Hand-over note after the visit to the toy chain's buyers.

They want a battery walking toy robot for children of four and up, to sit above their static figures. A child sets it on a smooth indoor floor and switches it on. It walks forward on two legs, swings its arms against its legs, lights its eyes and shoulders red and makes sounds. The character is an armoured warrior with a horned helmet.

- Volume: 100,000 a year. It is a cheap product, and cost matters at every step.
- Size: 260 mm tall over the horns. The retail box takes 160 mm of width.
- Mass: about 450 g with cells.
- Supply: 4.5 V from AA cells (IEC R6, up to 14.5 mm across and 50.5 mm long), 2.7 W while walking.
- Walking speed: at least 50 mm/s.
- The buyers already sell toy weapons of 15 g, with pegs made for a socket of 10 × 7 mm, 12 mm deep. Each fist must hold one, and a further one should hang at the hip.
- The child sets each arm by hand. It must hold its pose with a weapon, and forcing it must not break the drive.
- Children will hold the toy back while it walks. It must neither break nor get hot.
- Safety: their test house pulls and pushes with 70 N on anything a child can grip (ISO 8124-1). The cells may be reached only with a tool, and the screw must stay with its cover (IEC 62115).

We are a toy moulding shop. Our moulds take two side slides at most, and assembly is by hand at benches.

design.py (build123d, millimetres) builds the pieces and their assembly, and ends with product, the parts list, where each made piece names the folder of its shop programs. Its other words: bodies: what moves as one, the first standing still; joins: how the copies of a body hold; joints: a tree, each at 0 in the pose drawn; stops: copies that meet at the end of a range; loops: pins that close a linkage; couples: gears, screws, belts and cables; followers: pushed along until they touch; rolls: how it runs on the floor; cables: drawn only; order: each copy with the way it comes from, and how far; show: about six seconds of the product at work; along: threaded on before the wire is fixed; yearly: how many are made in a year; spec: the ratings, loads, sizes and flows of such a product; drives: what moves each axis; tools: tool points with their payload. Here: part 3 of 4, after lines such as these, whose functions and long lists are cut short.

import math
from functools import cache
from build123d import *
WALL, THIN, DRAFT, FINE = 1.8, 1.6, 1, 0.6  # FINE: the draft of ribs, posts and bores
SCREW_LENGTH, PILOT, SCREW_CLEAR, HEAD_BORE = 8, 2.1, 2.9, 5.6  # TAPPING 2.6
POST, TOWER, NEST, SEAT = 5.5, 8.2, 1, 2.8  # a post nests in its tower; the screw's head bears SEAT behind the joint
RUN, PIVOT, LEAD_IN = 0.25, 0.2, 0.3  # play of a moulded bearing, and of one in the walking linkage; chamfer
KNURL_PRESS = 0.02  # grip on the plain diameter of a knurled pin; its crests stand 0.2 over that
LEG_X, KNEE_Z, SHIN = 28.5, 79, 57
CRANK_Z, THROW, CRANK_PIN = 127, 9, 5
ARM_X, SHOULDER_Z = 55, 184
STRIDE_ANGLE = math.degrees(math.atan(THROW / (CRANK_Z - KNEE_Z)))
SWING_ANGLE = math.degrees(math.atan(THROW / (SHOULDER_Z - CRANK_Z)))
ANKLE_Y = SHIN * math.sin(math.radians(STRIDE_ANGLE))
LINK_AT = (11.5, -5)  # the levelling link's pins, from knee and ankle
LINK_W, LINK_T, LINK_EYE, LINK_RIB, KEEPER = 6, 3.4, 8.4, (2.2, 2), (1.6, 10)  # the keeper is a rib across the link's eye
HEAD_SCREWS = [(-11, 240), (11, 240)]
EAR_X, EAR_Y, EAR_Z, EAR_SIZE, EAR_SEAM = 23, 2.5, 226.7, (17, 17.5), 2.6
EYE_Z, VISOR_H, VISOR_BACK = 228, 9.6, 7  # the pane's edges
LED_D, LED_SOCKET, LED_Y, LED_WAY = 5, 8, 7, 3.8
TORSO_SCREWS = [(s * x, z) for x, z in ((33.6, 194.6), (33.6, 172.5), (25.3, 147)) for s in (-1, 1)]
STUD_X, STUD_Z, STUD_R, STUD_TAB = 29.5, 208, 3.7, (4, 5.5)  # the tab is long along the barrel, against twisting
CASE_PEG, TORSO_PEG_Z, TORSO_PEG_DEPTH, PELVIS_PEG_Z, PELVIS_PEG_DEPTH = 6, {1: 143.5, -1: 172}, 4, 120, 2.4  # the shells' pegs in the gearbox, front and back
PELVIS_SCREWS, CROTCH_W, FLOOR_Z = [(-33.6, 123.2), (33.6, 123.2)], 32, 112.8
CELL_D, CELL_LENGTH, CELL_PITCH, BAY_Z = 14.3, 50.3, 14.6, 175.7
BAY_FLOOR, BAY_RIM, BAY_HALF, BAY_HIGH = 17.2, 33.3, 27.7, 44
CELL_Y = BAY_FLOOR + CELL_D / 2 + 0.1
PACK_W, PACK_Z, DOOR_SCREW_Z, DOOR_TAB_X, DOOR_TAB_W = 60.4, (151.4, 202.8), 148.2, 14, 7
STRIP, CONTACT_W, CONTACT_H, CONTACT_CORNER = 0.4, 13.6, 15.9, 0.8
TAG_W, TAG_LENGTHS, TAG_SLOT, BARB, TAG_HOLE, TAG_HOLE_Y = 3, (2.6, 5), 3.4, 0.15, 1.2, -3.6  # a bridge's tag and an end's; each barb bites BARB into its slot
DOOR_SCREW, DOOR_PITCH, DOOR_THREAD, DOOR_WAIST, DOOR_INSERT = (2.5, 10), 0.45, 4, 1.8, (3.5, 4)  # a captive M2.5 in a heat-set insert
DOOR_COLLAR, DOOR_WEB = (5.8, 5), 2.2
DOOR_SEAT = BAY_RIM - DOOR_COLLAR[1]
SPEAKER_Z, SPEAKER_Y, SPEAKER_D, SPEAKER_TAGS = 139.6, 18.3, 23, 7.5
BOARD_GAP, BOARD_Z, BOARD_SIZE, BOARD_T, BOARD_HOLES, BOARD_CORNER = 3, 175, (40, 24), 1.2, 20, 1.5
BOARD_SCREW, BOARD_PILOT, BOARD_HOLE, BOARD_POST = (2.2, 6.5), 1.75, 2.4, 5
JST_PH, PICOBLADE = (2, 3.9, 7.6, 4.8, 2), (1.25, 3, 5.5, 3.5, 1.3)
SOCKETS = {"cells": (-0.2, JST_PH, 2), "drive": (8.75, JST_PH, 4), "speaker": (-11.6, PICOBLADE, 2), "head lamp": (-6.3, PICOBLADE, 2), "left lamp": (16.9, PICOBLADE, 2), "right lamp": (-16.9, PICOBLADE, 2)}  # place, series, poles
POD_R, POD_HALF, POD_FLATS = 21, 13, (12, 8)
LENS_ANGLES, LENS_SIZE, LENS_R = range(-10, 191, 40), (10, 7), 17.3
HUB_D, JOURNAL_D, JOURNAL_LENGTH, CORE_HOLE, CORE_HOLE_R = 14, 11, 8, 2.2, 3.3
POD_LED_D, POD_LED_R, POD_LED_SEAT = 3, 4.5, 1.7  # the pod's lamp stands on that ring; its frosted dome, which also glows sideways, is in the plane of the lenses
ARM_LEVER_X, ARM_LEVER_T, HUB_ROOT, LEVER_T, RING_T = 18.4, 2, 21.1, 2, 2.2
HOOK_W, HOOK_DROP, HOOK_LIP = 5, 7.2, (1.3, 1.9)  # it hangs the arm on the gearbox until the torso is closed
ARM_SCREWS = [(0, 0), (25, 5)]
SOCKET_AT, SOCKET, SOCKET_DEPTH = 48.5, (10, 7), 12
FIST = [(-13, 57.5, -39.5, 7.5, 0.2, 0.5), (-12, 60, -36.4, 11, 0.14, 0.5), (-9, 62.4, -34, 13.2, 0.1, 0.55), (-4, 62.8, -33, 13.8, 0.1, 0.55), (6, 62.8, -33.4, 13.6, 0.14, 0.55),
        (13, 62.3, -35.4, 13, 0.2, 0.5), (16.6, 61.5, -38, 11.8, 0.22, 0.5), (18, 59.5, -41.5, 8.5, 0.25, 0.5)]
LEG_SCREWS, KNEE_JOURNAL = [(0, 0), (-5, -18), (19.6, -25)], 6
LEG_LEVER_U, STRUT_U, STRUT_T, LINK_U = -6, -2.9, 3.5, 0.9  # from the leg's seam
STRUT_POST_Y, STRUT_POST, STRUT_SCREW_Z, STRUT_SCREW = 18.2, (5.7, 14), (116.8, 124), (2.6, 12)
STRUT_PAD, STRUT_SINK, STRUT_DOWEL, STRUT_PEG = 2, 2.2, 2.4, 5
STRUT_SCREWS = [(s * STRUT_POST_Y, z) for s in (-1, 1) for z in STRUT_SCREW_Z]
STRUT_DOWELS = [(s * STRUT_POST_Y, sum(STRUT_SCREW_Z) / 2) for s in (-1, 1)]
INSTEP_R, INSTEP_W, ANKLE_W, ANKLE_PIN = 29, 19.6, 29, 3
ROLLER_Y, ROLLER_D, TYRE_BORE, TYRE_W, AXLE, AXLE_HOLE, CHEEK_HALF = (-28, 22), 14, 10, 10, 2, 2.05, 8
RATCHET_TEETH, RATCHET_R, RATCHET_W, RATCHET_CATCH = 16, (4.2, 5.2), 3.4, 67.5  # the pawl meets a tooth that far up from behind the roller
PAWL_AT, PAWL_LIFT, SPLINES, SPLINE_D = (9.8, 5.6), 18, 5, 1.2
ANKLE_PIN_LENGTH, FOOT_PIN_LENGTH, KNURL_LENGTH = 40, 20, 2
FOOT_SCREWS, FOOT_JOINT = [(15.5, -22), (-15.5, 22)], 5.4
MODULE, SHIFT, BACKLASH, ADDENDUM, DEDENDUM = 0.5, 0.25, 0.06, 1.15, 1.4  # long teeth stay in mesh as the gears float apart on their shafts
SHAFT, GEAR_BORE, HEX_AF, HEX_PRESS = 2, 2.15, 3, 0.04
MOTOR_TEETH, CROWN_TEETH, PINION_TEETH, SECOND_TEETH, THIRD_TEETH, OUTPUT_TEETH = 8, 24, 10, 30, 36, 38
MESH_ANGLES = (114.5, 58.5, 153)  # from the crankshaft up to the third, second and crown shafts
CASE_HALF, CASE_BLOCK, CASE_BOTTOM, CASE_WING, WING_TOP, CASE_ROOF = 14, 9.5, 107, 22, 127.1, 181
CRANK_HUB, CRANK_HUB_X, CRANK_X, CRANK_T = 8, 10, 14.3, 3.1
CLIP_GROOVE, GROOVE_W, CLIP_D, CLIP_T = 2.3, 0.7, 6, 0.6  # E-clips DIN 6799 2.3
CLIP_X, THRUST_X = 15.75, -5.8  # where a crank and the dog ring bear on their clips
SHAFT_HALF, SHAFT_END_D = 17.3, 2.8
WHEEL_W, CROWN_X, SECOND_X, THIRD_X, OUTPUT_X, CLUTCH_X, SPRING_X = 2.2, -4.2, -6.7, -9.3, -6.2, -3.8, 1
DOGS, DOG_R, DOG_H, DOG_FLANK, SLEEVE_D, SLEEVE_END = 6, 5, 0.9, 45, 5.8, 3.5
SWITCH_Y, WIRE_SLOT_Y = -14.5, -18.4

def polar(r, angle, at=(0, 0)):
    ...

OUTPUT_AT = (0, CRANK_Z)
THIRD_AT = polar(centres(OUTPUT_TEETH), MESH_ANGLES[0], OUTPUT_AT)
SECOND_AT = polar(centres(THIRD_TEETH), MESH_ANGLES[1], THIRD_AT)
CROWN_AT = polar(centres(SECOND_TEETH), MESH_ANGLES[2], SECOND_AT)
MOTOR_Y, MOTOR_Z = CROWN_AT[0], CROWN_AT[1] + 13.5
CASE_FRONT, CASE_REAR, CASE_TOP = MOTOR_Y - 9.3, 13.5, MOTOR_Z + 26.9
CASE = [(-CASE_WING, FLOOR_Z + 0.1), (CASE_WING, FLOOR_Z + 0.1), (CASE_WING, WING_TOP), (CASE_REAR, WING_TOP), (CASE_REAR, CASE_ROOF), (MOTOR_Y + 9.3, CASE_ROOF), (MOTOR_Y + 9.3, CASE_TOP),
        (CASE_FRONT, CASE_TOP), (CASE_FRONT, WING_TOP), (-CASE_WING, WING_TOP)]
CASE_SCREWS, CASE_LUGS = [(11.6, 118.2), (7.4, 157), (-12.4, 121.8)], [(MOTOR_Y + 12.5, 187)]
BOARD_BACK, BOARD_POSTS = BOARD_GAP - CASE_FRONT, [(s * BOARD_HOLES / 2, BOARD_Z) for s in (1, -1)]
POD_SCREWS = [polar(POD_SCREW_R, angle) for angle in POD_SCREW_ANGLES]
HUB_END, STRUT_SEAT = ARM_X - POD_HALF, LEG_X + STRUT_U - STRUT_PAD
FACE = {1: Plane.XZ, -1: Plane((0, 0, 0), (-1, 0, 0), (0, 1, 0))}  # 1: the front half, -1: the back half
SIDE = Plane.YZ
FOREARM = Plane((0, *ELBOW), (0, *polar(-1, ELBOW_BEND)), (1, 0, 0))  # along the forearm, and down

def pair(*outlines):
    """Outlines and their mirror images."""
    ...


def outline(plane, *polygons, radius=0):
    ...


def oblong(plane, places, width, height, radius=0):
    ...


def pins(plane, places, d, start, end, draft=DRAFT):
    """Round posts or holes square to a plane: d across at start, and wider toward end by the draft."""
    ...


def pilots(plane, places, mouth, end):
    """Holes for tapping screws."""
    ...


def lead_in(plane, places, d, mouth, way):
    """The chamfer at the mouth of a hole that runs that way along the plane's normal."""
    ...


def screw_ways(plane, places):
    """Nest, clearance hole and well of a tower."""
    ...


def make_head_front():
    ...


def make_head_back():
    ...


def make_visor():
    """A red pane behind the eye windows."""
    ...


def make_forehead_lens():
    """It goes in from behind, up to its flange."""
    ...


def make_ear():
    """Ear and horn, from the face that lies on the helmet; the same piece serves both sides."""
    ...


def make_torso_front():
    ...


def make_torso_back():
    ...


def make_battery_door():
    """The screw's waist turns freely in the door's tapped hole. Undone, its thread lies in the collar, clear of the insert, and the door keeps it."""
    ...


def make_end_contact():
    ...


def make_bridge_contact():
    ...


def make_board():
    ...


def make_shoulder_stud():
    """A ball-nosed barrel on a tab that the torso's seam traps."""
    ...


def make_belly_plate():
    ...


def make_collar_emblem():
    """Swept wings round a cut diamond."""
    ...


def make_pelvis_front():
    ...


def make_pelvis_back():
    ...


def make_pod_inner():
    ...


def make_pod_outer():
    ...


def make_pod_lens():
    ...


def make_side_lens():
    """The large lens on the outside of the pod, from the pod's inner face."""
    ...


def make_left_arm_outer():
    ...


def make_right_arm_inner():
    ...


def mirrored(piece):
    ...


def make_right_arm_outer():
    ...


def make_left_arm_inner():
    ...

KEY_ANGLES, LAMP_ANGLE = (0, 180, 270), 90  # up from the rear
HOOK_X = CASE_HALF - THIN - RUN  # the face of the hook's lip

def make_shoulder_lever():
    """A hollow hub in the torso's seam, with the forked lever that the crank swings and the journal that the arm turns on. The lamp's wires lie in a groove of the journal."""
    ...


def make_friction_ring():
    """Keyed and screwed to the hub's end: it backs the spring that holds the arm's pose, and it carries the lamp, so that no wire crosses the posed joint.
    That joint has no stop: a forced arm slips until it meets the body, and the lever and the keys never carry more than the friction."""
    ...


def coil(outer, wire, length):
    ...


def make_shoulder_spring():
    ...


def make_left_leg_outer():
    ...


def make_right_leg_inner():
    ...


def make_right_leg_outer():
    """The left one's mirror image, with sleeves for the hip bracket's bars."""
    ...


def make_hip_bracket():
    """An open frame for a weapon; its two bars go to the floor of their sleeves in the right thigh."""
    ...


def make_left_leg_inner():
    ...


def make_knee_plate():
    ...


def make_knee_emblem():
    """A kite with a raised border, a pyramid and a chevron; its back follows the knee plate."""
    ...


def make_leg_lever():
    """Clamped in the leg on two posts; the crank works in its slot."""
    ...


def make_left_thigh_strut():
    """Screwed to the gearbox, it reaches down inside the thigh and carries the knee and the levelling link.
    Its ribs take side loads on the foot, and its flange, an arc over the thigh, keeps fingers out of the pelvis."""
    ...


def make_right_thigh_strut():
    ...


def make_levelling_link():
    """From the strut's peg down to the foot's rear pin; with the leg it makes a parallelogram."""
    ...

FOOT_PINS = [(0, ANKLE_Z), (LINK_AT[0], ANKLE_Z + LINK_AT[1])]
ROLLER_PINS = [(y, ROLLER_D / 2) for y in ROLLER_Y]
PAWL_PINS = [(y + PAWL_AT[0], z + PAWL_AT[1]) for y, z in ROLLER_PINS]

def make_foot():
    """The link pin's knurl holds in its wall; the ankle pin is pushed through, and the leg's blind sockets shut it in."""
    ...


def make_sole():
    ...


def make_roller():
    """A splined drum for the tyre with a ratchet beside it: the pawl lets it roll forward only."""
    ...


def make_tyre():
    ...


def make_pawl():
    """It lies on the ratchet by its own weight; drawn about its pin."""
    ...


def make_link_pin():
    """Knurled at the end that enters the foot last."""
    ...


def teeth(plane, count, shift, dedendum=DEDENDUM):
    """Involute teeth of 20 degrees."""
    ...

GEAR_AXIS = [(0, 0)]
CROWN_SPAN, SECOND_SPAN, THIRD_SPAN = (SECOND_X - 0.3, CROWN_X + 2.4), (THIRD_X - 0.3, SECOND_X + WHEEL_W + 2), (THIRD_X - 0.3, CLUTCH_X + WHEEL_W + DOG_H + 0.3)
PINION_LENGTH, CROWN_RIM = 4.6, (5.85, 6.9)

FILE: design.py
def make_motor_pinion():
    with BuildPart() as pinion:
        extrude(teeth(Plane.XY, MOTOR_TEETH, SHIFT, dedendum=1.25), amount=PINION_LENGTH)
        add(pins(Plane.XY, GEAR_AXIS, SHAFT - KNURL_PRESS, 0, PINION_LENGTH, 0) + lead_in(Plane.XY, GEAR_AXIS, SHAFT - KNURL_PRESS, PINION_LENGTH, -1), mode=Mode.SUBTRACT)
    return pinion.part


def make_crown_gear():
    back = CROWN_X + 1.3
    with BuildPart() as gear:
        extrude(teeth(SIDE.offset(CROWN_SPAN[0]), PINION_TEETH, SHIFT), amount=CROWN_X - CROWN_SPAN[0])
        add(pins(SIDE, GEAR_AXIS, 2 * CROWN_RIM[1] + 0.2, CROWN_X, back, 0) + pins(SIDE, GEAR_AXIS, 4.6, back, CROWN_SPAN[1], 0))
        for k in range(CROWN_TEETH):
            flank = [Plane((0, *polar(r, 360 * k / CROWN_TEETH)), (0, *polar(1, 360 * k / CROWN_TEETH + 90)), (0, *polar(1, 360 * k / CROWN_TEETH))) for r in CROWN_RIM]
            loft([outline(flank[0], [(-0.36, back), (0.36, back), (0.27, -1.72), (-0.27, -1.72)]), outline(flank[1], [(-0.62, back), (0.62, back), (0.1, -2), (-0.1, -2)])], ruled=True)
        add(pins(SIDE, GEAR_AXIS, GEAR_BORE, -12, 12, 0) + lead_in(SIDE, GEAR_AXIS, GEAR_BORE, CROWN_SPAN[0], 1), mode=Mode.SUBTRACT)
    return gear.part


def make_second_gear():
    with BuildPart() as gear:
        extrude(teeth(SIDE.offset(SECOND_SPAN[0]), PINION_TEETH, SHIFT), amount=SECOND_X - SECOND_SPAN[0])
        extrude(teeth(SIDE.offset(SECOND_X), SECOND_TEETH, 0.1 - SHIFT), amount=WHEEL_W)
        add(pins(SIDE, GEAR_AXIS, 4.6, SECOND_X + WHEEL_W, SECOND_SPAN[1], 0))
        add(pins(SIDE, GEAR_AXIS, GEAR_BORE, -12, 12, 0) + lead_in(SIDE, GEAR_AXIS, GEAR_BORE, SECOND_SPAN[0], 1), mode=Mode.SUBTRACT)
    return gear.part


def make_third_gear():
    with BuildPart() as gear:
        extrude(teeth(SIDE.offset(THIRD_X), THIRD_TEETH, 0.1 - SHIFT), amount=WHEEL_W)
        extrude(teeth(SIDE.offset(THIRD_X + WHEEL_W), PINION_TEETH, SHIFT), amount=THIRD_SPAN[1] - THIRD_X - WHEEL_W)
        add(pins(SIDE, GEAR_AXIS, 4.6, THIRD_SPAN[0], THIRD_X, 0))
        add(pins(SIDE, GEAR_AXIS, GEAR_BORE, -12, 12, 0) + lead_in(SIDE, GEAR_AXIS, GEAR_BORE, THIRD_SPAN[0], 1), mode=Mode.SUBTRACT)
    return gear.part


# The dog ring is fast on the hexagon, and the output gear rides off it, so that what slides carries the torque at the teeth's radius.
# The spring presses with 12 N, and 14 N on the dogs' crests. At a friction of 0.15 on dogs, teeth, sleeve and spring, each newton holds 9.3 N mm: the clutch slips at 0.13 N m.
# Walking takes 0.066 N m. The motor stalls at 0.18 N m on fresh cells behind its fuses, and at 0.15 at 1.3 V a cell.
CLUTCH_SPRING = dict(wire=0.7, outer=7.6, active_coils=3, free_length=13.8, fitted_length=CRANK_HUB_X - SPRING_X)


def dogs(grown=0):
    """The slip clutch's ramped dogs, which stand out of the dog ring into notches of the output gear."""
    run = DOG_H / math.tan(math.radians(DOG_FLANK))
    with BuildPart() as ramps:
        for k in range(DOGS):
            ray = Plane((0, *polar(DOG_R, 360 * k / DOGS)), (0, *polar(1, 360 * k / DOGS + 90)), (0, *polar(1, 360 * k / DOGS)))
            extrude(outline(ray, [(-0.5 - run - grown, CLUTCH_X), (0.5 + run + grown, CLUTCH_X), (0.5 + grown, CLUTCH_X + DOG_H + grown), (-0.5 - grown, CLUTCH_X + DOG_H + grown)]), amount=1 + 4 * grown, both=True)
    return ramps.part


def hexagon(x, af):
    with BuildSketch(SIDE.offset(x)) as sketch:
        RegularPolygon(af / 2, 6, major_radius=False)
    return sketch.sketch


def make_output_gear():
    """It turns and slides on the dog ring's sleeve; the spring presses its notches onto the dogs."""
    web = CLUTCH_X + WHEEL_W
    with BuildPart() as gear:
        extrude(teeth(SIDE.offset(OUTPUT_X), OUTPUT_TEETH, 0.1 - SHIFT), amount=web - OUTPUT_X)
        add(pins(SIDE, GEAR_AXIS, 2 * DOG_R + 4, CLUTCH_X, OUTPUT_X), mode=Mode.SUBTRACT)
        add(pins(SIDE, GEAR_AXIS, SLEEVE_D + 3, SPRING_X, web))
        add(dogs(0.03), mode=Mode.SUBTRACT)
        add(pins(SIDE, GEAR_AXIS, SLEEVE_D + PIVOT, CLUTCH_X, SPRING_X, -FINE), mode=Mode.SUBTRACT)
    return gear.part


def make_dog_ring():
    """Pressed onto the hexagon, up to a clip; its sleeve is the output gear's journal and centres the spring."""
    with BuildPart() as ring:
        add(pins(SIDE, GEAR_AXIS, 2 * DOG_R + 3, THRUST_X, CLUTCH_X, 0) + pins(SIDE, GEAR_AXIS, SLEEVE_D, CLUTCH_X, SLEEVE_END, -FINE))
        chamfer(ring.faces().sort_by(Axis.X)[-1].edges(), LEAD_IN)
        add(dogs())
        extrude(hexagon(THRUST_X, HEX_AF - HEX_PRESS), amount=SLEEVE_END - THRUST_X, mode=Mode.SUBTRACT)
    return ring.part


def make_clutch_spring():
    return coil(*(CLUTCH_SPRING[size] for size in ("outer", "wire", "fitted_length")))


GROOVES = [CLIP_X + CLIP_T - GROOVE_W, -CLIP_X - CLIP_T, THRUST_X - CLIP_T]  # where each begins


def make_crankshaft():
    """Hexagon bar, with grooves for the clips that keep the cranks on and take the clutch spring's thrust."""
    r = SHAFT_END_D / 2
    with BuildPart() as shaft:
        extrude(hexagon(0, HEX_AF), amount=SHAFT_HALF, both=True)
        revolve(outline(Plane.XY, [(-SHAFT_HALF, 0), (SHAFT_HALF, 0), (SHAFT_HALF, r), (SHAFT_HALF - 1, r + 1), (1 - SHAFT_HALF, r + 1), (-SHAFT_HALF, r)]), Axis.X, mode=Mode.INTERSECT)
        revolve(oblong(Plane.XY, [(x + GROOVE_W / 2, CLIP_GROOVE / 2 + 1) for x in GROOVES], GROOVE_W, 2), Axis.X, mode=Mode.SUBTRACT)
    return shaft.part


def make_crank():
    """Its hub is the crankshaft's journal; its pin works the shoulder lever and the leg lever. Its clip goes in along the slot in its face."""
    face = CRANK_X + CRANK_T
    with BuildPart() as crank:
        add(pins(SIDE, GEAR_AXIS, 2 * THROW + CRANK_PIN + 1.4, CRANK_X, face, 0))
        add(pins(SIDE, GEAR_AXIS, CRANK_HUB, CRANK_X, CRANK_HUB_X, -FINE))
        add(pins(SIDE, [(THROW, 0)], CRANK_PIN, face, LEG_X + STRUT_U - 0.6, -0.1))
        chamfer([*crank.faces().sort_by(Axis.X)[0].edges(), *crank.faces().sort_by(Axis.X)[-1].edges()], LEAD_IN)
        fillet([edge for edge in crank.edges().filter_by(GeomType.CIRCLE) if (edge.arc_center - Vector(face, THROW, 0)).length < 0.01], 0.6)
        with BuildSketch(SIDE.offset(CLIP_X)):
            SlotArc(Edge.make_line((0, 0), (-2 * THROW, 0)), CLIP_D + 0.4)
        extrude(amount=CRANK_T, mode=Mode.SUBTRACT)
        extrude(hexagon(face, HEX_AF), amount=-9, mode=Mode.SUBTRACT)
    return crank.part


def case_body(wall=0):
    """Half of the gearbox with the switch's block under it; with a wall, the room inside."""
    block = [(-CASE_WING, CASE_BOTTOM), (12, CASE_BOTTOM), (12, FLOOR_Z + 5), (-CASE_WING, FLOOR_Z + 5)]
    with BuildPart() as case:
        for points, half in ((CASE, CASE_HALF), (block, CASE_BLOCK)):
            with BuildSketch(SIDE):
                Polygon(*points, align=None)
                if wall:
                    offset(amount=-wall, kind=Kind.INTERSECTION)
                fillet(vertices(), 2.2 - wall)
            extrude(amount=half - wall, taper=FINE)
    return case.part


def case_openings():
    """Half holes in the gearbox's seam: motor's rear bush and tags, switch knob, wires, and the pegs of torso and pelvis."""
    with BuildPart() as openings:
        add(pins(Plane.XY, [(0, MOTOR_Y)], 10.1, CASE_TOP - 3, CASE_TOP + 3, 0))
        extrude(oblong(Plane.XY.offset(CASE_TOP - 3), [(0, MOTOR_Y)], 18.4, 4), amount=6)
        extrude(oblong(Plane.XY.offset(CASE_BOTTOM - 3), [(0, SWITCH_Y)], 6.6, 3.4), amount=6)
        extrude(oblong(SIDE, [(WIRE_SLOT_Y + 0.1, WING_TOP)], 3, 7), amount=1.6, both=True)
        for side, wall in ((1, -CASE_FRONT), (-1, CASE_REAR)):
            for z, face in ((TORSO_PEG_Z[side], wall), (PELVIS_PEG_Z, CASE_WING)):
                add(pins(FACE[side], [(0, z)], CASE_PEG + 0.1, face - 2, face + 1, 0))
    return openings.part


def hook_notch():
    """The flared notch in the gearbox's side that a shoulder lever's hook drops into; it also airs the motor."""
    low, half, start = SHOULDER_Z - HOOK_DROP - 0.45, HOOK_W / 2 + 1.7, HOOK_X - HOOK_LIP[0] - 0.4
    with BuildPart() as notch:
        extrude(outline(SIDE.offset(start), [(-half, low), (half, low), (half + 3, CASE_TOP + 1), (-half - 3, CASE_TOP + 1)]), amount=CASE_HALF - start + 1, taper=-FINE)
    return notch.part


def case_half(way):
    """What both halves share, drawn toward +x: shaft bosses, crank bearing, motor and switch seats, and the posts for the board and a thigh strut."""
    inner = CASE_HALF - THIN
    with BuildPart() as half:
        add(case_body())
        add(case_body(THIN), mode=Mode.SUBTRACT)
        for at, span in ((CROWN_AT, CROWN_SPAN), (SECOND_AT, SECOND_SPAN), (THIRD_AT, THIRD_SPAN)):
            add(pins(SIDE, [at], 4.4, way * span[way > 0] + (0.35 if way > 0 else 0.05), inner + 0.5, FINE))
            add(pins(SIDE, [at], SHAFT + 0.02, inner - 0.3, -5, FINE), mode=Mode.SUBTRACT)
        add(pins(SIDE, [OUTPUT_AT], CRANK_HUB + 3, inner - 1.3, inner + 0.5))
        add(pins(SIDE, [OUTPUT_AT], CRANK_HUB + PIVOT, 0, CASE_HALF, 0), mode=Mode.SUBTRACT)
        extrude(oblong(SIDE.offset(inner + 0.5), [(MOTOR_Y, MOTOR_Z - 0.8)], 17, 1.5), amount=-inner - 0.5, taper=FINE)
        add(pins(Plane.XY, [(0, MOTOR_Y)], 6.1, MOTOR_Z - 3, MOTOR_Z + 1, 0), mode=Mode.SUBTRACT)
        seat = SIDE.offset(CASE_BLOCK - 1)
        extrude(oblong(seat, [(SWITCH_Y + s * 3.5, CASE_BOTTOM + 4) for s in (1, -1)], 1.3, 6), amount=-CASE_BLOCK + 4, taper=FINE)
        extrude(oblong(SIDE.offset(inner + 0.5), [(SWITCH_Y, CASE_BOTTOM + THIN + 5.95)], 8.3, 1.4), amount=-inner + 4, taper=FINE)
        add(case_openings(), mode=Mode.SUBTRACT)
        add(hook_notch(), mode=Mode.SUBTRACT)
        add(pins(FACE[1], BOARD_POSTS[:1], BOARD_POST, BOARD_BACK, -CASE_FRONT - 0.5))
        add(pins(FACE[1], BOARD_POSTS[:1], BOARD_PILOT, BOARD_BACK, -CASE_FRONT - THIN - 0.5, -FINE), mode=Mode.SUBTRACT)
        posts = [(y, WING_TOP - 0.1 - STRUT_POST[1] / 2) for y, _ in STRUT_DOWELS]
        extrude(oblong(SIDE.offset(CASE_HALF - 0.5), posts, *STRUT_POST, 1.4), amount=STRUT_SEAT - CASE_HALF + 0.5, taper=FINE)
        add(pilots(SIDE, STRUT_SCREWS, STRUT_SEAT, CASE_HALF - 0.2) + pins(SIDE, STRUT_DOWELS, STRUT_DOWEL + 0.1, STRUT_SEAT, CASE_HALF - 0.2, -FINE), mode=Mode.SUBTRACT)
    return half.part


def make_left_gearbox():
    with BuildPart() as case:
        add(case_half(1))
        add(pins(SIDE, CASE_SCREWS, TOWER, 0, CASE_HALF - 1, FINE) + pins(SIDE, CASE_LUGS, POST + 2, 0, SEAT, -DRAFT))
        extrude(oblong(SIDE.offset(CASE_HALF - 1), [(CASE_REAR - THIN - 0.7, CASE_SCREWS[1][1])], 2.1, 5.6), amount=3 - CASE_HALF, taper=FINE)  # ties the tower to the wall
        add(screw_ways(SIDE, CASE_SCREWS) + pins(SIDE, CASE_LUGS, SCREW_CLEAR, 0, SEAT, 0), mode=Mode.SUBTRACT)
    return case.part


def make_right_gearbox():
    with BuildPart() as case:
        add(case_half(-1))
        add(pins(SIDE, CASE_SCREWS, POST, -NEST, CASE_HALF - 1, FINE) + pins(SIDE, CASE_LUGS, POST + 1.5, 0, 7, -DRAFT))
        add(pilots(SIDE, CASE_SCREWS + CASE_LUGS, -NEST, CASE_HALF - 2), mode=Mode.SUBTRACT)
    return mirrored(case.part)


# ---- Bought parts


def pan_head(profile, recess):
    with BuildPart() as screw:
        revolve(outline(Plane.XZ, profile), Axis.Z)
        for size in ((recess, 0.6), (0.6, recess)):
            extrude(oblong(Plane.XY.offset(profile[-1][1]), [(0, 0)], *size), amount=-1.1, mode=Mode.SUBTRACT)
    return screw.part


def make_screw(d=2.6, length=SCREW_LENGTH):
    return pan_head([(0, -length), (0.1 * d, -length), (d / 2, 0.8 * d - length), (d / 2, 0), (0.95 * d, 0), (0.95 * d, 0.48 * d), (0.64 * d, 0.83 * d), (0, 0.83 * d)], d)


def make_door_screw():
    d, length = DOOR_SCREW
    return pan_head([(0, -length), (d / 2 - 0.3, -length), (d / 2, 0.3 - length), (d / 2, DOOR_THREAD - length), (DOOR_WAIST / 2, DOOR_THREAD - length), (DOOR_WAIST / 2, 0), (d, 0), (d, 0.95), (1.45, 2.1), (0, 2.1)], d)


def make_door_insert():
    with BuildPart() as insert:
        with BuildSketch():
            Circle(DOOR_INSERT[0] / 2)
            Circle(DOOR_SCREW[0] / 2, mode=Mode.SUBTRACT)
        extrude(amount=-DOOR_INSERT[1])
    return insert.part


def make_crank_clip():
    with BuildPart() as clip:
        with BuildSketch():
            Circle(CLIP_D / 2)
            Circle(CLIP_GROOVE / 2, mode=Mode.SUBTRACT)
            Rectangle(CLIP_D, 1.94, align=(Align.MIN, Align.CENTER), mode=Mode.SUBTRACT)
        extrude(amount=CLIP_T)
    return clip.part


def make_pin(d, length):
    with BuildPart() as pin:
        Cylinder(d / 2, length, align=(Align.CENTER, Align.CENTER, Align.MIN))
        chamfer(pin.edges().filter_by(GeomType.CIRCLE), d / 10)
    return pin.part


def make_cell():
    with BuildPart() as cell:
        r = CELL_D / 2
        revolve(outline(Plane.XZ, [(0, 0), (r - 0.4, 0), (r, 0.5), (r, 48.6), (r - 0.4, 49.1), (2.55, 49.1), (2.55, CELL_LENGTH), (0, CELL_LENGTH)]), Axis.Z)
    return cell.part


def make_lamp(d=LED_D):
    with BuildPart() as lamp:
        Cylinder(d / 2, 1.72 * d, align=(Align.CENTER, Align.CENTER, Align.MIN))
        fillet(lamp.faces().sort_by(Axis.Z)[-1].edges(), d / 2 - 0.05)
        Cylinder(d / 2 + 0.4, 1, align=(Align.CENTER, Align.CENTER, Align.MIN))
        extrude(oblong(Plane.XY, [(-1.25, 0), (1.25, 0)], 0.5, 0.5), amount=-4)
    return lamp.part


def make_motor():
    """130 size; its shaft leaves along +z."""
    with BuildPart() as motor:
        with BuildSketch():
            Circle(10)
            Rectangle(20, 15, mode=Mode.INTERSECT)
        extrude(amount=-25)
        add(pins(Plane.XY, [(0, 0)], 6, 0, 1.6, 0) + pins(Plane.XY, [(0, 0)], 10, -25, -27, 0))
        extrude(oblong(Plane.XY.offset(-25), [(-7.5, 0), (7.5, 0)], 0.4, 2), amount=-4)
        add(pins(Plane.XY, [(0, 0)], SHAFT + 0.05, -25, 1.6, 0), mode=Mode.SUBTRACT)
    return motor.part


def make_motor_shaft():
    with BuildPart() as shaft:
        add(pins(Plane.XY, [(0, 0)], SHAFT, -24.9, 9.5, 0))
    return shaft.part


def make_capacitor():
    """A disc across the motor's tags, in the motor's frame."""
    with BuildPart() as capacitor:
        add(pins(Plane.XY, [(0, 4)], 5, -27.6, -29.6, 0))
        fillet(capacitor.edges().filter_by(GeomType.CIRCLE), 0.8)
        extrude(outline(Plane.XY.offset(-28.4), *pair([(1, 3.2), (7.3, 0.2), (7.3, 0.7), (1, 3.7)])), amount=-0.45)
    return capacitor.part


def make_speaker():
    with BuildPart() as speaker:
        r = SPEAKER_D / 2
        revolve(outline(Plane.XZ, [(0, -0.6), (4, -1), (r - 1.5, -0.3), (r - 1.5, 0), (r, 0), (r, -2), (5.5, -2.8), (5.5, -4.4), (0, -4.4)]), Axis.Z)
        extrude(oblong(Plane.XY.offset(-2), [(0, SPEAKER_TAGS)], 11, 3), amount=-1.2)  # terminal strip
    return speaker.part


def make_switch():
    """A slide switch, from the face that its knob leaves."""
    with BuildPart() as switch:
        extrude(oblong(Plane.XY, [(0, 0)], 15.4, 5.6), amount=5.1)
        extrude(oblong(Plane.XY, [(0, 0)], 6.1, 3.1), amount=2, mode=Mode.SUBTRACT)
        extrude(oblong(Plane.XY.offset(5.1), [(-3, 0), (0, 0), (3, 0)], 0.4, 1.2), amount=3)
    return switch.part


def make_switch_knob():
    with BuildPart() as knob:
        extrude(oblong(Plane.XY.offset(1.95), [(0, 0)], 3, 3), amount=-5.6)
    return knob.part


def plug_body(series, poles, grip=0):
    """What goes into a socket, with the rib that keys it. The socket's mouth is at y = 0, and the board at z = 0."""
    pitch, beyond, depth, high, _ = series
    with BuildPart() as body:
        extrude(oblong(Plane.XZ, [(0, high / 2)], (poles - 1) * pitch + beyond - 1.2 + grip, high - 1.2 + grip), amount=0.6 * depth)
        extrude(oblong(Plane.XZ, [(0, high - 0.5)], pitch, 1), amount=0.6 * depth)
    return body.part


def make_socket(series, poles):
    pitch, beyond, depth, high, _ = series
    with BuildPart() as socket:
        extrude(oblong(Plane.XZ, [(0, high / 2)], (poles - 1) * pitch + beyond, high), amount=depth)
        add(plug_body(series, poles), mode=Mode.SUBTRACT)
    return socket.part


def make_plug(series, poles):
    pitch, beyond, _, high, out = series
    with BuildPart() as plug:
        add(plug_body(series, poles, grip=0.04))  # its friction lock
        extrude(oblong(Plane.XZ, [(0, high / 2)], (poles - 1) * pitch + beyond - 0.1, high - 0.6), amount=-out)
    return plug.part


# ---- Places. Side 1 is the robot's left, -1 its right; the right foot and the left arm are ahead.

SIDES = (1, -1)


def turned(side):
    return Rot(0, 0, 90 - 90 * side)


def knee(side):
    return Pos(side * LEG_X, 0, KNEE_Z) * Rot(side * STRIDE_ANGLE, 0, 0)


def ankle(side):
    return Pos(side * LEG_X, side * ANKLE_Y, 0)


def shoulder(side, x=ARM_X):
    return Pos(side * x, 0, SHOULDER_Z) * Rot(-side * SWING_ANGLE, 0, 0)


def outward(side, angle=0):
    """Turns a piece's z to that side, and its x to an angle up from the rear."""
    return Plane((0, 0, 0), (0, *polar(1, angle)), (side, 0, 0)).location


def seated(plane, places, depth=SEAT):
    return [Plane(plane.from_local_coords((*at, depth)), plane.x_dir, plane.z_dir).location for at in places]


def across(side, places, depth):
    """Screws and pins along x, with their heads toward that side."""
    return [Pos(side * depth, *at) * outward(side) for at in places]


def meshed(angle, driver_teeth, driver_phase):
    return angle + 180 - (180 - driver_teeth * (angle - driver_phase)) / PINION_TEETH


THIRD_PHASE = meshed(MESH_ANGLES[0], OUTPUT_TEETH, 0)
SECOND_PHASE = meshed(MESH_ANGLES[1], THIRD_TEETH, THIRD_PHASE)

CROWN_PHASE = meshed(MESH_ANGLES[2], SECOND_TEETH, SECOND_PHASE)
PINION_PHASE = 180 + 180 / MOTOR_TEETH + (CROWN_PHASE - 90) * CROWN_TEETH / MOTOR_TEETH
MOTOR_PLACE = Pos(0, MOTOR_Y, MOTOR_Z) * Rot(180, 0, 0)
SWITCH_Z, SWITCH_TRAVEL = CASE_BOTTOM + THIN + 0.1, 3
GEAR_SHAFT = 24
POD_LAMP_X = HUB_END + JOURNAL_LENGTH + POD_LED_SEAT
CRANK_PLACES = [Pos(0, *OUTPUT_AT) * turn for turn in (Rot(180, 0, 0), Rot(0, 180, 0))]
SIDE_LENS_X = ARM_X + POD_HALF - THIN
BOARD_PLACE = seated(FACE[1], [(0, BOARD_Z)], BOARD_BACK)[0]
SOCKET_PLACES = {name: BOARD_PLACE * Pos(x, BOARD_SIZE[1] / 2, BOARD_T) for name, (x, _, _) in SOCKETS.items()}
SIGNALS = [name for name, (_, series, _) in SOCKETS.items() if series == PICOBLADE]

if __name__ == "__main__":
    screw, short_screw, long_screw = make_screw(), make_screw(*BOARD_SCREW), make_screw(*STRUT_SCREW)
    gear_shaft, axle, ankle_pin, link_pin = make_pin(SHAFT, GEAR_SHAFT), make_pin(AXLE, FOOT_PIN_LENGTH), make_pin(ANKLE_PIN, ANKLE_PIN_LENGTH), make_link_pin()
    ear, stud, cell, pod_lamp, crank, clip = make_ear(), make_shoulder_stud(), make_cell(), make_lamp(POD_LED_D), make_crank(), make_crank_clip()
    end_contact, bridge_contact = make_end_contact(), make_bridge_contact()
    pod_inner, pod_outer, pod_lens, side_lens = make_pod_inner(), make_pod_outer(), make_pod_lens(), make_side_lens()
    shoulder_lever, friction_ring, shoulder_spring = make_shoulder_lever(), make_friction_ring(), make_shoulder_spring()
    knee_plate, knee_emblem, leg_lever, link = make_knee_plate(), make_knee_emblem(), make_leg_lever(), make_levelling_link()
    signal_socket, signal_plug = make_socket(*SOCKETS["speaker"][1:]), make_plug(*SOCKETS["speaker"][1:])
    foot, sole, roller, tyre, pawl = make_foot(), make_sole(), make_roller(), make_tyre(), make_pawl()
    assembly = Compound(children=[
        Location() * make_torso_front(),  # Torso front-1
        Location() * make_torso_back(),  # Torso back-1
        Location() * make_pelvis_front(),  # Pelvis front-1
        Location() * make_pelvis_back(),  # Pelvis back-1
        Location() * make_belly_plate(),  # Belly plate-1
        Location() * make_collar_emblem(),  # Collar emblem-1
        *[Pos(s * STUD_X, 0, STUD_Z) * stud for s in SIDES],  # Shoulder stud
        *[place * screw for place in seated(FACE[-1], TORSO_SCREWS)],  # Torso screw
        *[place * screw for place in seated(FACE[-1], PELVIS_SCREWS)],  # Pelvis screw
        Location() * make_head_front(),  # Head front-1
        Location() * make_head_back(),  # Head back-1
        Location() * make_visor(),  # Visor-1
        Location() * make_forehead_lens(),  # Forehead lens-1
        *[Pos(s * EAR_X, EAR_Y, EAR_Z) * turned(s) * ear for s in SIDES],  # Ear
        *[place * screw for place in seated(FACE[-1], HEAD_SCREWS)],  # Head screw
        seated(FACE[1], [(0, EYE_Z)], -LED_Y)[0] * make_lamp(),  # Head lamp-1
        *[shoulder(s, POD_LAMP_X) * Pos(0, *polar(POD_LED_R, LAMP_ANGLE)) * outward(s, LAMP_ANGLE - 90) * pod_lamp for s in SIDES],  # Pod lamp
        Location() * make_battery_door(),  # Battery door-1
        seated(FACE[-1], [(0, DOOR_SCREW_Z)], BAY_RIM + THIN)[0] * make_door_screw(),  # Door screw-1
        seated(FACE[-1], [(0, DOOR_SCREW_Z)], DOOR_SEAT)[0] * make_door_insert(),  # Door insert-1
        *[Pos(0, CELL_Y, BAY_Z + k * CELL_PITCH) * outward(1 if k else -1) * Pos(0, 0, -CELL_LENGTH / 2) * cell for k in (1, 0, -1)],  # Cell
        *[Pos(s * BAY_HALF, BAY_FLOOR, BAY_Z + s * CELL_PITCH) * outward(-s, 90 * s) * end_contact for s in SIDES],  # End contact
        *[Pos(s * BAY_HALF, BAY_FLOOR, BAY_Z - s * CELL_PITCH / 2) * outward(-s, 90 * s) * bridge_contact for s in SIDES],  # Bridge contact
        BOARD_PLACE * make_board(),  # Board-1
        *[place * short_screw for place in seated(FACE[1], BOARD_POSTS, BOARD_BACK + BOARD_T)],  # Board screw
        SOCKET_PLACES["cells"] * make_socket(*SOCKETS["cells"][1:]),  # Supply socket-1
        SOCKET_PLACES["cells"] * make_plug(*SOCKETS["cells"][1:]),  # Supply plug-1
        SOCKET_PLACES["drive"] * make_socket(*SOCKETS["drive"][1:]),  # Drive socket-1
        SOCKET_PLACES["drive"] * make_plug(*SOCKETS["drive"][1:]),  # Drive plug-1
        *[SOCKET_PLACES[name] * signal_socket for name in SIGNALS],  # Signal socket
        *[SOCKET_PLACES[name] * signal_plug for name in SIGNALS],  # Signal plug
        seated(FACE[-1], [(0, SPEAKER_Z)], SPEAKER_Y)[0] * make_speaker(),  # Speaker-1
        Location() * make_left_gearbox(),  # Left gearbox-1
        Location() * make_right_gearbox(),  # Right gearbox-1
        *[place * screw for place in across(1, CASE_SCREWS + CASE_LUGS, SEAT)],  # Gearbox screw
        *[place * gear_shaft for place in across(1, (CROWN_AT, SECOND_AT, THIRD_AT), -GEAR_SHAFT / 2)],  # Gear shaft
        MOTOR_PLACE * make_motor(),  # Motor-1
        MOTOR_PLACE * make_motor_shaft(),  # Motor shaft-1
        MOTOR_PLACE * make_capacitor(),  # Motor capacitor-1
        Pos(0, MOTOR_Y, MOTOR_Z - 9.4) * Rot(0, 0, PINION_PHASE) * make_motor_pinion(),  # Motor pinion-1
        Pos(0, *CROWN_AT) * Rot(CROWN_PHASE, 0, 0) * make_crown_gear(),  # Crown gear-1
        Pos(0, *SECOND_AT) * Rot(SECOND_PHASE, 0, 0) * make_second_gear(),  # Second gear-1
        Pos(0, *THIRD_AT) * Rot(THIRD_PHASE, 0, 0) * make_third_gear(),  # Third gear-1
        Pos(0, *OUTPUT_AT) * make_output_gear(),  # Output gear-1
        Pos(0, *OUTPUT_AT) * make_dog_ring(),  # Dog ring-1
        Pos(SPRING_X, *OUTPUT_AT) * outward(1) * make_clutch_spring(),  # Clutch spring-1
        Pos(0, *OUTPUT_AT) * make_crankshaft(),  # Crankshaft-1
        *[place * crank for place in CRANK_PLACES],  # Crank
        *[place * Pos(x, 0, 0) * outward(1) * clip for place, x in zip(CRANK_PLACES + CRANK_PLACES[1:], (CLIP_X, CLIP_X, -THRUST_X))],  # Crank clip
        Pos(0, SWITCH_Y, SWITCH_Z) * make_switch(),  # Switch-1
        Pos(-SWITCH_TRAVEL / 2, SWITCH_Y, SWITCH_Z) * make_switch_knob(),  # Switch knob-1
        *[shoulder(s, 0) * turned(s) * shoulder_lever for s in SIDES],  # Shoulder lever
        *[shoulder(s, HUB_END + THIN) * outward(s) * shoulder_spring for s in SIDES],  # Shoulder spring
        *[shoulder(s, HUB_END + JOURNAL_LENGTH) * outward(s, 90 - 90 * s) * friction_ring for s in SIDES],  # Friction ring
        *[shoulder(s, HUB_END + JOURNAL_LENGTH + RING_T) * outward(s) * screw for s in SIDES],  # Hub screw
        *[shoulder(s) * turned(-s) * pod_inner for s in SIDES],  # Pod inner
        *[shoulder(s) * turned(s) * pod_outer for s in SIDES],  # Pod outer
        *[shoulder(s) * Plane((0, *polar(LENS_R, a)), (0, *polar(1, a + 90)), (0, *polar(1, a))).location * pod_lens for s in SIDES for a in LENS_ANGLES],  # Pod lens
        *[shoulder(s, SIDE_LENS_X) * outward(s) * side_lens for s in SIDES],  # Side lens
        *[shoulder(s) * place * screw for s in SIDES for place in across(-s, POD_SCREWS, SEAT)],  # Pod screw
        shoulder(1) * make_left_arm_outer(),  # Left arm outer-1
        shoulder(1) * make_left_arm_inner(),  # Left arm inner-1
        shoulder(-1) * make_right_arm_outer(),  # Right arm outer-1
        shoulder(-1) * make_right_arm_inner(),  # Right arm inner-1
        *[shoulder(s) * Pos(FOREARM.from_local_coords((*at, -s * SEAT))) * outward(-s) * screw for s in SIDES for at in ARM_SCREWS],  # Arm screw
        Pos(LEG_X + STRUT_U, 0, KNEE_Z) * make_left_thigh_strut(),  # Left thigh strut-1
        Pos(-LEG_X - STRUT_U, 0, KNEE_Z) * make_right_thigh_strut(),  # Right thigh strut-1
        *[place * long_screw for s in SIDES for place in across(s, STRUT_SCREWS, LEG_X + STRUT_U + STRUT_T - STRUT_SINK)],  # Strut screw
        knee(1) * make_left_leg_outer(),  # Left leg outer-1
        knee(1) * make_left_leg_inner(),  # Left leg inner-1
        knee(-1) * make_right_leg_outer(),  # Right leg outer-1
        knee(-1) * make_right_leg_inner(),  # Right leg inner-1
        *[knee(s) * place * screw for s in SIDES for place in across(-s, LEG_SCREWS[:2], SEAT - LEG_LEVER_U) + across(-s, LEG_SCREWS[2:], SEAT)],  # Leg screw
        knee(-1) * make_hip_bracket(),  # Hip bracket-1
        *[knee(s) * knee_plate for s in SIDES],  # Knee plate
        *[knee(s) * knee_emblem for s in SIDES],  # Knee emblem
        *[knee(s) * Pos(s * (LEG_LEVER_U + LEVER_T / 2) - LEVER_T / 2, 0, 0) * leg_lever for s in SIDES],  # Leg lever
        *[Pos(0, *LINK_AT) * knee(s) * turned(s) * link for s in SIDES],  # Levelling link
        *[ankle(s) * foot for s in SIDES],  # Foot
        *[ankle(s) * sole for s in SIDES],  # Sole
        *[ankle(s) * across(1, FOOT_PINS, -ANKLE_PIN_LENGTH / 2)[0] * ankle_pin for s in SIDES],  # Ankle pin
        *[ankle(s) * across(1, FOOT_PINS, -FOOT_PIN_LENGTH / 2)[1] * link_pin for s in SIDES],  # Link pin
        *[ankle(s) * place * axle for s in SIDES for place in across(1, ROLLER_PINS, -FOOT_PIN_LENGTH / 2)],  # Roller axle
        *[ankle(s) * place * axle for s in SIDES for place in across(1, PAWL_PINS, -FOOT_PIN_LENGTH / 2)],  # Pawl pin
        *[ankle(s) * Pos(0, *at) * roller for s in SIDES for at in ROLLER_PINS],  # Roller
        *[ankle(s) * Pos(0, *at) * tyre for s in SIDES for at in ROLLER_PINS],  # Tyre
        *[ankle(s) * Pos(0, *at) * pawl for s in SIDES for at in PAWL_PINS],  # Pawl
        *[ankle(s) * Pos(*at, FOOT_JOINT - WALL) * Rot(180, 0, 0) * screw for s in SIDES for at in FOOT_SCREWS],  # Foot screw
    ])


# ---- The product

TEAL, GOLD, SILVER, BLACK, WHITE, RED = "#2a5c72 plastic", "#c48a32 paint", "#c3c5c6 paint", "#1b1b1d plastic", "#efeee6 plastic", "#c4161c plastic"
POM = "acetal (POM)"
MADE = {
    ("ABS", TEAL): ["Torso front", "Torso back", "Pelvis front", "Pelvis back", "Shoulder stud", "Head front", "Head back", "Battery door", "Left leg outer", "Left leg inner", "Right leg outer", "Right leg inner"],
    ("ABS", GOLD): ["Belly plate", "Knee plate"],
    ("PVC", GOLD): ["Ear"],  # a plasticised grade, so that a horn bends aside under a knock
    ("ABS", SILVER): ["Collar emblem", "Knee emblem", "Pod inner", "Pod outer", "Left arm outer", "Left arm inner", "Right arm outer", "Right arm inner", "Foot"],
    ("ABS", BLACK): ["Hip bracket", "Left gearbox", "Right gearbox"],
    ("PA6-GF30", BLACK): ["Left thigh strut", "Right thigh strut", "Levelling link"],
    ("ABS", "#2b3442 plastic"): ["Sole"],
    ("PS", RED): ["Visor", "Forehead lens", "Pod lens", "Side lens"],
    (POM, WHITE): ["Crown gear", "Third gear", "Dog ring", "Crank", "Roller"],
    ("PA6", WHITE): ["Motor pinion", "Second gear", "Output gear", "Shoulder lever", "Friction ring", "Pawl"],
    ("steel", "zinc steel"): ["Leg lever"],  # S235 sheet
    ("TPE", "black rubber"): ["Tyre"],
    ("spring steel", "nickel"): ["End contact", "Bridge contact"],
    ("spring steel", "steel"): ["Clutch spring", "Shoulder spring"],
    ("free-cutting steel 11SMnPb30", "nickel"): ["Crankshaft"],
    ("cold-heading steel C10C", "nickel"): ["Link pin"],
    ("FR4", "green plastic"): ["Board"],
}
MOTOR, SWITCH = "130-size DC can motor 4.5 V 0.5 A, stall 1.25 A, with knurled shaft", "slide switch SPDT 3 mm travel 6 V 1.5 A"
BOUGHT = {
    **{f"{name} screw": {"bought": f"TAPPING 2.6x{SCREW_LENGTH}"} for name in ("Torso", "Pelvis", "Head", "Gearbox", "Hub", "Pod", "Arm", "Leg", "Foot")},
    "Board screw": {"bought": "TAPPING {}x{}".format(*BOARD_SCREW)}, "Strut screw": {"bought": "TAPPING {}x{}".format(*STRUT_SCREW)}, "Crank clip": {"bought": f"DIN6799 {CLIP_GROOVE}"},
    "Door screw": {"bought": "captive cross-recess pan head screw M{}x{} with waisted shank".format(*DOOR_SCREW), "material": "steel", "finish": "zinc steel", "grams": 0.5,
                   "threads": [{"male": True, "d": DOOR_SCREW[0], "pitch": DOOR_PITCH, "from": [0, 0, DOOR_THREAD - DOOR_SCREW[1]], "to": [0, 0, -DOOR_SCREW[1]]}]},
    "Door insert": {"bought": f"INSERT M{DOOR_SCREW[0]}x{DOOR_INSERT[1]}"},
    "Gear shaft": {"bought": f"ISO2338 {SHAFT}x{GEAR_SHAFT}"}, "Ankle pin": {"bought": f"ISO2338 {ANKLE_PIN}x{ANKLE_PIN_LENGTH}"},
    "Roller axle": {"bought": f"ISO2338 {AXLE}x{FOOT_PIN_LENGTH}"}, "Pawl pin": {"bought": f"ISO2338 {AXLE}x{FOOT_PIN_LENGTH}"},
    "Cell": {"bought": "CELL AA"}, "Head lamp": {"bought": f"LED {LED_D}", "finish": "red"}, "Pod lamp": {"bought": f"LED {POD_LED_D}", "finish": "red"},
    "Motor": {"bought": MOTOR, "material": "steel", "finish": "zinc steel", "grams": 17}, "Motor shaft": {"bought": MOTOR, "material": "steel", "finish": "steel", "grams": 0.8},
    "Motor capacitor": {"bought": "ceramic disc capacitor 100 nF 50 V", "material": "ceramic", "finish": "orange plastic", "grams": 0.2},
    "Speaker": {"bought": f"speaker {SPEAKER_D} mm 8 ohm 0.5 W", "material": "steel", "finish": "black plastic", "grams": 3.5},
    **{name: {"bought": bought, "material": "PA6", "finish": WHITE, "grams": grams} for name, bought, grams in (
        ("Supply socket", "JST PH socket S2B-PH-K 2 A", 0.2), ("Supply plug", "JST PH plug PHR-2 2 A", 0.1), ("Drive socket", "JST PH socket S4B-PH-K 2 A", 0.3), ("Drive plug", "JST PH plug PHR-4 2 A", 0.2),
        ("Signal socket", "Molex PicoBlade socket 53048-0210 1 A", 0.1), ("Signal plug", "Molex PicoBlade plug 51021-0200 1 A", 0.05))},
    "Switch": {"bought": SWITCH, "material": "steel", "finish": "zinc steel", "grams": 1}, "Switch knob": {"bought": SWITCH, "material": "PA6", "finish": "#9a9a9a plastic", "grams": 0.1},
}
PIECES = {name: {"folder": name.lower().replace(" ", "_"), "material": material, "finish": finish} for (material, finish), names in MADE.items() for name in names} | BOUGHT
for name in ("End contact", "Bridge contact"):
    PIECES[name]["flexible"] = True
PIECES["Battery door"]["threads"] = [{"male": False, "d": DOOR_SCREW[0], "pitch": DOOR_PITCH, "from": [0, BAY_RIM + THIN, DOOR_SCREW_Z], "to": [0, BAY_RIM + THIN - DOOR_WEB, DOOR_SCREW_Z]}]

X, Y, Z = (1, 0, 0), (0, 1, 0), (0, 0, 1)
FRONT, BELOW = (0, -1, 0), (0, 0, -1)
LIMBS = [(1, 1, "Left", "left"), (2, -1, "Right", "right")]  # copy number, side, names


def copies(name, number, each=1):
    """The copies of a piece on limb number 1 or 2."""
    return [f"{name}-{k + 1}" for k in range((number - 1) * each, number * each)]


def put(names, way=None, travel=30, **more):
    return {"put": [names] if isinstance(names, str) else names} | ({"from": way, "travel": travel} if way else {}) | more


def spot(place, *point):
    return tuple((place * Pos(*point)).position)


# The output gear turns with the crankshaft until the clutch slips, and is listed as one body with it
bodies = {"body": [], "crank": ["Crankshaft-1", "Crank-1", "Crank-2", *copies("Crank clip", 1, 3), "Output gear-1", "Dog ring-1", "Clutch spring-1"], "third gear": ["Third gear-1"], "second gear": ["Second gear-1"],
          "crown gear": ["Crown gear-1"], "rotor": ["Motor shaft-1", "Motor pinion-1"], "knob": ["Switch knob-1"]}
joints = [{"name": name, "type": "hinge", "on": "body", "moves": name, "at": (0, *at), "axis": X} for name, at in (("crank", OUTPUT_AT), ("third gear", THIRD_AT), ("second gear", SECOND_AT), ("crown gear", CROWN_AT))]
joints += [{"name": "rotor", "type": "hinge", "on": "body", "moves": "rotor", "at": (0, MOTOR_Y, MOTOR_Z), "axis": Z},
           {"name": "switch", "type": "slide", "on": "body", "moves": "knob", "at": (0, SWITCH_Y, SWITCH_Z), "axis": X, "range": [0, SWITCH_TRAVEL], "holds_by": ["Switch knob-1", "Switch-1"]}]
stops = [{"joint": "switch", "at": at, "between": ["Switch knob-1", "Switch-1"]} for at in (0, SWITCH_TRAVEL)]
joins = [["Belly plate-1", "Torso front-1", "glue"], ["Collar emblem-1", "Torso front-1", "glue"], ["Speaker-1", "Torso back-1", "glue"], ["Visor-1", "Head front-1", "glue"], ["Forehead lens-1", "Head front-1", "glue"],
         ["Hip bracket-1", "Right leg outer-1", "glue"], ["Head lamp-1", "Head back-1", "glue"], ["Motor pinion-1", "Motor shaft-1", "press"], ["Dog ring-1", "Crankshaft-1", "press"], ["Motor capacitor-1", "Motor-1", "solder"],
         *[[name, "Crankshaft-1", "snap"] for name in copies("Crank clip", 1, 3)], ["Door insert-1", "Torso back-1", "press"]]  # the insert is pressed in hot
sockets, plugs = ([f"Supply {part}-1", f"Drive {part}-1", *copies(f"Signal {part}", 1, len(SIGNALS))] for part in ("socket", "plug"))
joins += [[socket, "Board-1", "solder"] for socket in sockets] + [[plug, socket, "press"] for plug, socket in zip(plugs, sockets)]
# An arm is posed from where its fist meets the leg, over the top, to where it meets the body from behind: angle, and the two that meet
POSE_ENDS = {"left": [(-33.8, "Left arm inner-1", "Left leg outer-1"), (302, "Left arm inner-1", "Pelvis back-1")], "right": [(-11.7, "Right arm inner-1", "Hip bracket-1"), (320, "Right arm inner-1", "Pelvis back-1")]}
loops, followers, wheels, tools, limb_steps = [], [], [], [], []
for n, s, Side, side in LIMBS:
    out, inward = (s, 0, 0), (-s, 0, 0)
    pin_at = (-s * THROW, CRANK_Z)
    bodies[f"{side} leg"] = [f"{Side} leg outer-1", f"{Side} leg inner-1", f"Knee plate-{n}", f"Knee emblem-{n}", f"Leg lever-{n}", *copies("Leg screw", n, 3)] + ["Hip bracket-1"] * (s < 0)
    bodies[f"{side} link"] = [f"Levelling link-{n}"]
    bodies[f"{side} foot"] = [f"Foot-{n}", f"Sole-{n}", f"Ankle pin-{n}", f"Link pin-{n}", *copies("Roller axle", n, 2), *copies("Pawl pin", n, 2), *copies("Foot screw", n, 2)]
    bodies[f"{side} hub"] = [f"Shoulder lever-{n}", f"Friction ring-{n}", f"Hub screw-{n}", f"Shoulder spring-{n}", f"Pod lamp-{n}"]
    bodies[f"{side} arm"] = [f"Pod inner-{n}", f"Pod outer-{n}", f"Side lens-{n}", f"{Side} arm outer-1", f"{Side} arm inner-1",
                             *copies("Pod lens", n, len(LENS_ANGLES)), *copies("Pod screw", n, 2), *copies("Arm screw", n, 2)]
    joints += [{"name": f"{side} leg", "type": "hinge", "on": "body", "moves": f"{side} leg", "at": spot(knee(s), 0, 0, 0), "axis": X},
               {"name": f"{side} ankle", "type": "hinge", "on": f"{side} leg", "moves": f"{side} foot", "at": spot(knee(s), 0, 0, -SHIN), "axis": X},
               {"name": f"{side} link", "type": "hinge", "on": "body", "moves": f"{side} link", "at": (s * (LEG_X + LINK_U + LINK_T / 2), LINK_AT[0], KNEE_Z + LINK_AT[1]), "axis": X},
               {"name": f"{side} shoulder", "type": "hinge", "on": "body", "moves": f"{side} hub", "at": (s * (ARM_LEVER_X + HUB_END) / 2, 0, SHOULDER_Z), "axis": X},
               {"name": f"{side} arm pose", "type": "hinge", "on": f"{side} hub", "moves": f"{side} arm", "at": (s * HUB_END, 0, SHOULDER_Z), "axis": (-1, 0, 0), "range": [end[0] for end in POSE_ENDS[side]],
                "holds_by": [f"Shoulder spring-{n}", f"Pod inner-{n}"]}]
    stops += [{"joint": f"{side} arm pose", "at": at, "between": between} for at, *between in POSE_ENDS[side]]
    loops += [{"between": [f"{side} leg", "crank"], "type": "slot", "at": (s * (LEG_X + LEG_LEVER_U + LEVER_T / 2), *pin_at), "axis": X, "along": (0, *polar(1, 90 + s * STRIDE_ANGLE))},
              {"between": [f"{side} hub", "crank"], "type": "slot", "at": (s * (ARM_LEVER_X + ARM_LEVER_T / 2), *pin_at), "axis": X, "along": (0, *polar(1, 90 - s * SWING_ANGLE))},
              {"between": [f"{side} link", f"{side} foot"], "at": spot(ankle(s), 0, *FOOT_PINS[1]), "axis": X}]
    joins += [[f"Knee plate-{n}", f"{Side} leg outer-1", "glue"], [f"Knee emblem-{n}", f"Knee plate-{n}", "glue"], [f"Side lens-{n}", f"Pod outer-{n}", "glue"], [f"Pod lamp-{n}", f"Friction ring-{n}", "glue"],
              [f"Link pin-{n}", f"Foot-{n}", "press"]]
    tools.append({"on": f"{Side} arm outer-1", "at": spot(shoulder(s) * FOREARM.location, SOCKET_AT, FIST[0][0], 0), "payload_kg": 0.015})
    sole_steps = [put(f"Sole-{n}")]
    for k, end, roller_at, pawl_at in zip((2 * n - 1, 2 * n), ("toe", "heel"), ROLLER_PINS, PAWL_PINS):
        name = f"{side} {end}"
        bodies[f"{name} roller"], bodies[f"{name} pawl"] = [f"Roller-{k}", f"Tyre-{k}"], [f"Pawl-{k}"]
        joints += [{"name": f"{name} {part}", "type": "hinge", "on": f"{side} foot", "moves": f"{name} {part}", "at": spot(ankle(s), 0, *at), "axis": X} for part, at in (("roller", roller_at), ("pawl", pawl_at))]
        joints[-1]["range"] = [-PAWL_LIFT, 0]
        stops.append({"joint": f"{name} pawl", "at": -PAWL_LIFT, "between": [f"Pawl-{k}", f"Foot-{n}"]})
        followers.append({"joint": f"{name} pawl", "between": [f"Pawl-{k}", f"Roller-{k}"], "toward": 1})
        wheels.append([f"{name} roller", f"Tyre-{k}"])
        joins.append([f"Tyre-{k}", f"Roller-{k}", "press"])
        limb_steps.append({"group": f"{name} roller", "steps": [put(f"Roller-{k}"), put(f"Tyre-{k}", (-1, 0, 0))]})
        sole_steps += [put(f"@{name} roller", Z), put(f"Roller axle-{k}", X, 40), put(f"Pawl-{k}", (0, *polar(1, RATCHET_CATCH - 10)), 20), put(f"Pawl pin-{k}", X, 40)]
    limb_steps += [
        {"group": f"{side} sole", "steps": sole_steps},
        {"group": f"{side} foot", "steps": [put(f"Foot-{n}"), put(f"Ankle pin-{n}", X, 50), put(f"Levelling link-{n}", Z, 45), put(f"Link pin-{n}", X, 40), put(f"@{side} sole", BELOW), put(copies("Foot screw", n, 2), BELOW)]},
        {"group": f"{side} leg", "steps": [put(f"{Side} leg outer-1"), put(f"@{side} foot", inward, 55), put(f"{Side} thigh strut-1", inward), put(f"Leg lever-{n}", inward), put(f"{Side} leg inner-1", inward, 40),
                                           put(copies("Leg screw", n, 3), inward), *[put(f"Knee {part}-{n}", (0, *polar(-1, s * STRIDE_ANGLE)), 15) for part in ("plate", "emblem")]]
                                          + [put("Hip bracket-1", out)] * (s < 0)},
        {"group": f"{side} forearm", "steps": [put(f"{Side} arm outer-1"), put(f"{Side} arm inner-1", inward), put(copies("Arm screw", n, 2), inward)]},
        {"group": f"{side} pod cover", "steps": [put(f"Pod outer-{n}"), put(f"Side lens-{n}", inward)]},
        {"group": f"{side} arm", "steps": [put(f"Shoulder lever-{n}"), *[put(f"{part}-{n}", out) for part in ("Pod inner", "Shoulder spring", "Friction ring", "Hub screw", "Pod lamp")], put(f"@{side} forearm", out),
                                           put(copies("Pod lens", n, len(LENS_ANGLES)), out), put(f"@{side} pod cover", out), put(copies("Pod screw", n, 2), inward, 45)]}]

# Gearbox, legs and board make a chassis that can be run by itself. The arms hang on it by their hooks, the back goes onto its peg, and the leads are plugged in from the front before the chest closes.
order = limb_steps + [
    {"group": "nape", "steps": [put("Head back-1"), put("Head lamp-1", FRONT)]},
    {"group": "head", "steps": [put("Head front-1"), put("Forehead lens-1", Y), put("Visor-1", Y), put(["Ear-1", "Ear-2"], Y), put("@nape", Y), put(copies("Head screw", 1, 2), Y)]},
    {"group": "chest", "steps": [put("Torso front-1"), put(["Belly plate-1", "Collar emblem-1"], FRONT)]},
    {"group": "back", "steps": [put("Torso back-1"), put("Door insert-1", Y), put(copies("End contact", 1, 2) + copies("Bridge contact", 1, 2), Y), put("Speaker-1", FRONT)]},
    {"group": "board", "steps": [put("Board-1"), put(sockets, FRONT)]},
    {"group": "motor", "steps": [put(["Motor-1", "Motor shaft-1"]), put("Motor pinion-1", BELOW), put("Motor capacitor-1", Z)]},
    {"group": "crankshaft", "steps": [put("Crankshaft-1"), put("Crank clip-3", FRONT), put("Dog ring-1", X)]},
    put("Right gearbox-1"), put(copies("Gear shaft", 1, 3), X), put("Third gear-1", X), put("Second gear-1", X), put("Crown gear-1", X), put("Crank-2", (-1, 0, 0)), put("@crankshaft", X, 40), put("Crank clip-2", FRONT),
    put("Output gear-1", X), put("Clutch spring-1", X), put("@motor", X), put(["Switch-1", "Switch knob-1"], X), put("Left gearbox-1", X), put(copies("Gearbox screw", 1, 4), X), put("Crank-1", X), put("Crank clip-1", Y),
    *[step for n, s, Side, side in LIMBS for step in (put(f"@{side} leg", (s, 0, 0), 40), put(copies("Strut screw", n, len(STRUT_SCREWS)), (s, 0, 0)))],
    put("@board", FRONT), put(copies("Board screw", 1, 2), FRONT),
    *[put(f"@{side} arm", (0, *polar(1, 90 - s * SWING_ANGLE)), 90) for n, s, Side, side in LIMBS],
    put("@back", Y, 50), put("@head", FRONT, 60), put(copies("Shoulder stud", 1, 2), FRONT), put(plugs, path=[(0, 0, 6), (0, -30, 0)]), put("@chest", FRONT, 100), put(copies("Torso screw", 1, 6), Y, 40),
    put("Pelvis back-1", Y, 50), put("Pelvis front-1", path=[(0, -21, 0), (2, -10, -20), (0, -70, 0)]), put(copies("Pelvis screw", 1, 2), Y, 40),
    *[put(f"Cell-{k}", Y) for k in (1, 2, 3)], put("Battery door-1", path=[(0, 0, -2.2), (0, 20, 0)]), put("Door screw-1", Y)]


def pole(name, number):
    """Where a wire enters its plug; pole 1 is on the robot's left."""
    _, (pitch, _, _, high, out), poles = SOCKETS[name]
    return spot(SOCKET_PLACES[name], ((poles + 1) / 2 - number) * pitch, out, high / 2)


def down_to(name, number, z):
    """The last corner of a lead that comes over the gearbox at height z, and its end in the plug."""
    x, y, end = pole(name, number)
    return (x, y, z), (x, y, end)


def wire(d, colour, *corners, carriers=None):
    """A lead along straight runs, with its corners rounded; carriers are the bodies that the corners ride on."""
    corners, carriers = [Vector(at) for at in corners], carriers or ["body"] * len(corners)
    ways = [(b - a).normalized() for a, b in zip(corners, corners[1:])]
    through = [[carriers[0], corners[0], ways[0]]]
    for body, at, before, after in zip(carriers[1:], corners[1:], ways, ways[1:]):
        run = WIRE_BEND * math.tan(math.radians(before.get_angle(after)) / 2)
        through += [[body, at - before * run, before], [body, at + after * run, after]]
    through.append([carriers[-1], corners[-1], ways[-1]])
    return {"d": d, "finish": f"{colour} plastic", "through": [[body, tuple(at), tuple(way)] for body, at, way in through]}


# Supply: one rail of 4.5 V from three AA cells, 0.6 A running and 1.3 A at stall: end contact > J1 (2 A) > F1, a 1.1 A resettable fuse against shorts > Q3, which blocks reversed cells > switch > rail, and back by J1.
# The slide switch (red pair, J2) is the stop: it cuts the whole rail, and is drawn off.
# The motor (yellow pair, J2) has F2, a resettable fuse that holds its walking current of 0.5 A and trips by the 1 A of a stall, a diode across it and 100 nF at its tags.
# The voice chip runs it through Q4, and ends each play after a minute, so that a jammed motor on weak cells, which F2 may hold, warms by 25 K at most.
# The chip drives the speaker (white pair, J3) through Q1, and the three lamps (blue pairs, J4 to J6, 13 mA each) through Q2. There are no sensors.
POWER_WIRE, LAMP_WIRE, WIRE_BEND = 1, 0.9, 3.2  # 26 and 28 AWG
BEHIND, LOW_WAY, HIGH_WAY, TAG_Z = CASE_REAR + 1, CASE_TOP + 0.9, CASE_TOP + 3.9, CASE_TOP + 1.4  # the ways behind and over the gearbox, and the motor's tags
TAG_X, TAG_Y = BAY_HALF - STRIP - POWER_WIRE / 2, BAY_FLOOR + TAG_HOLE_Y
cables = []
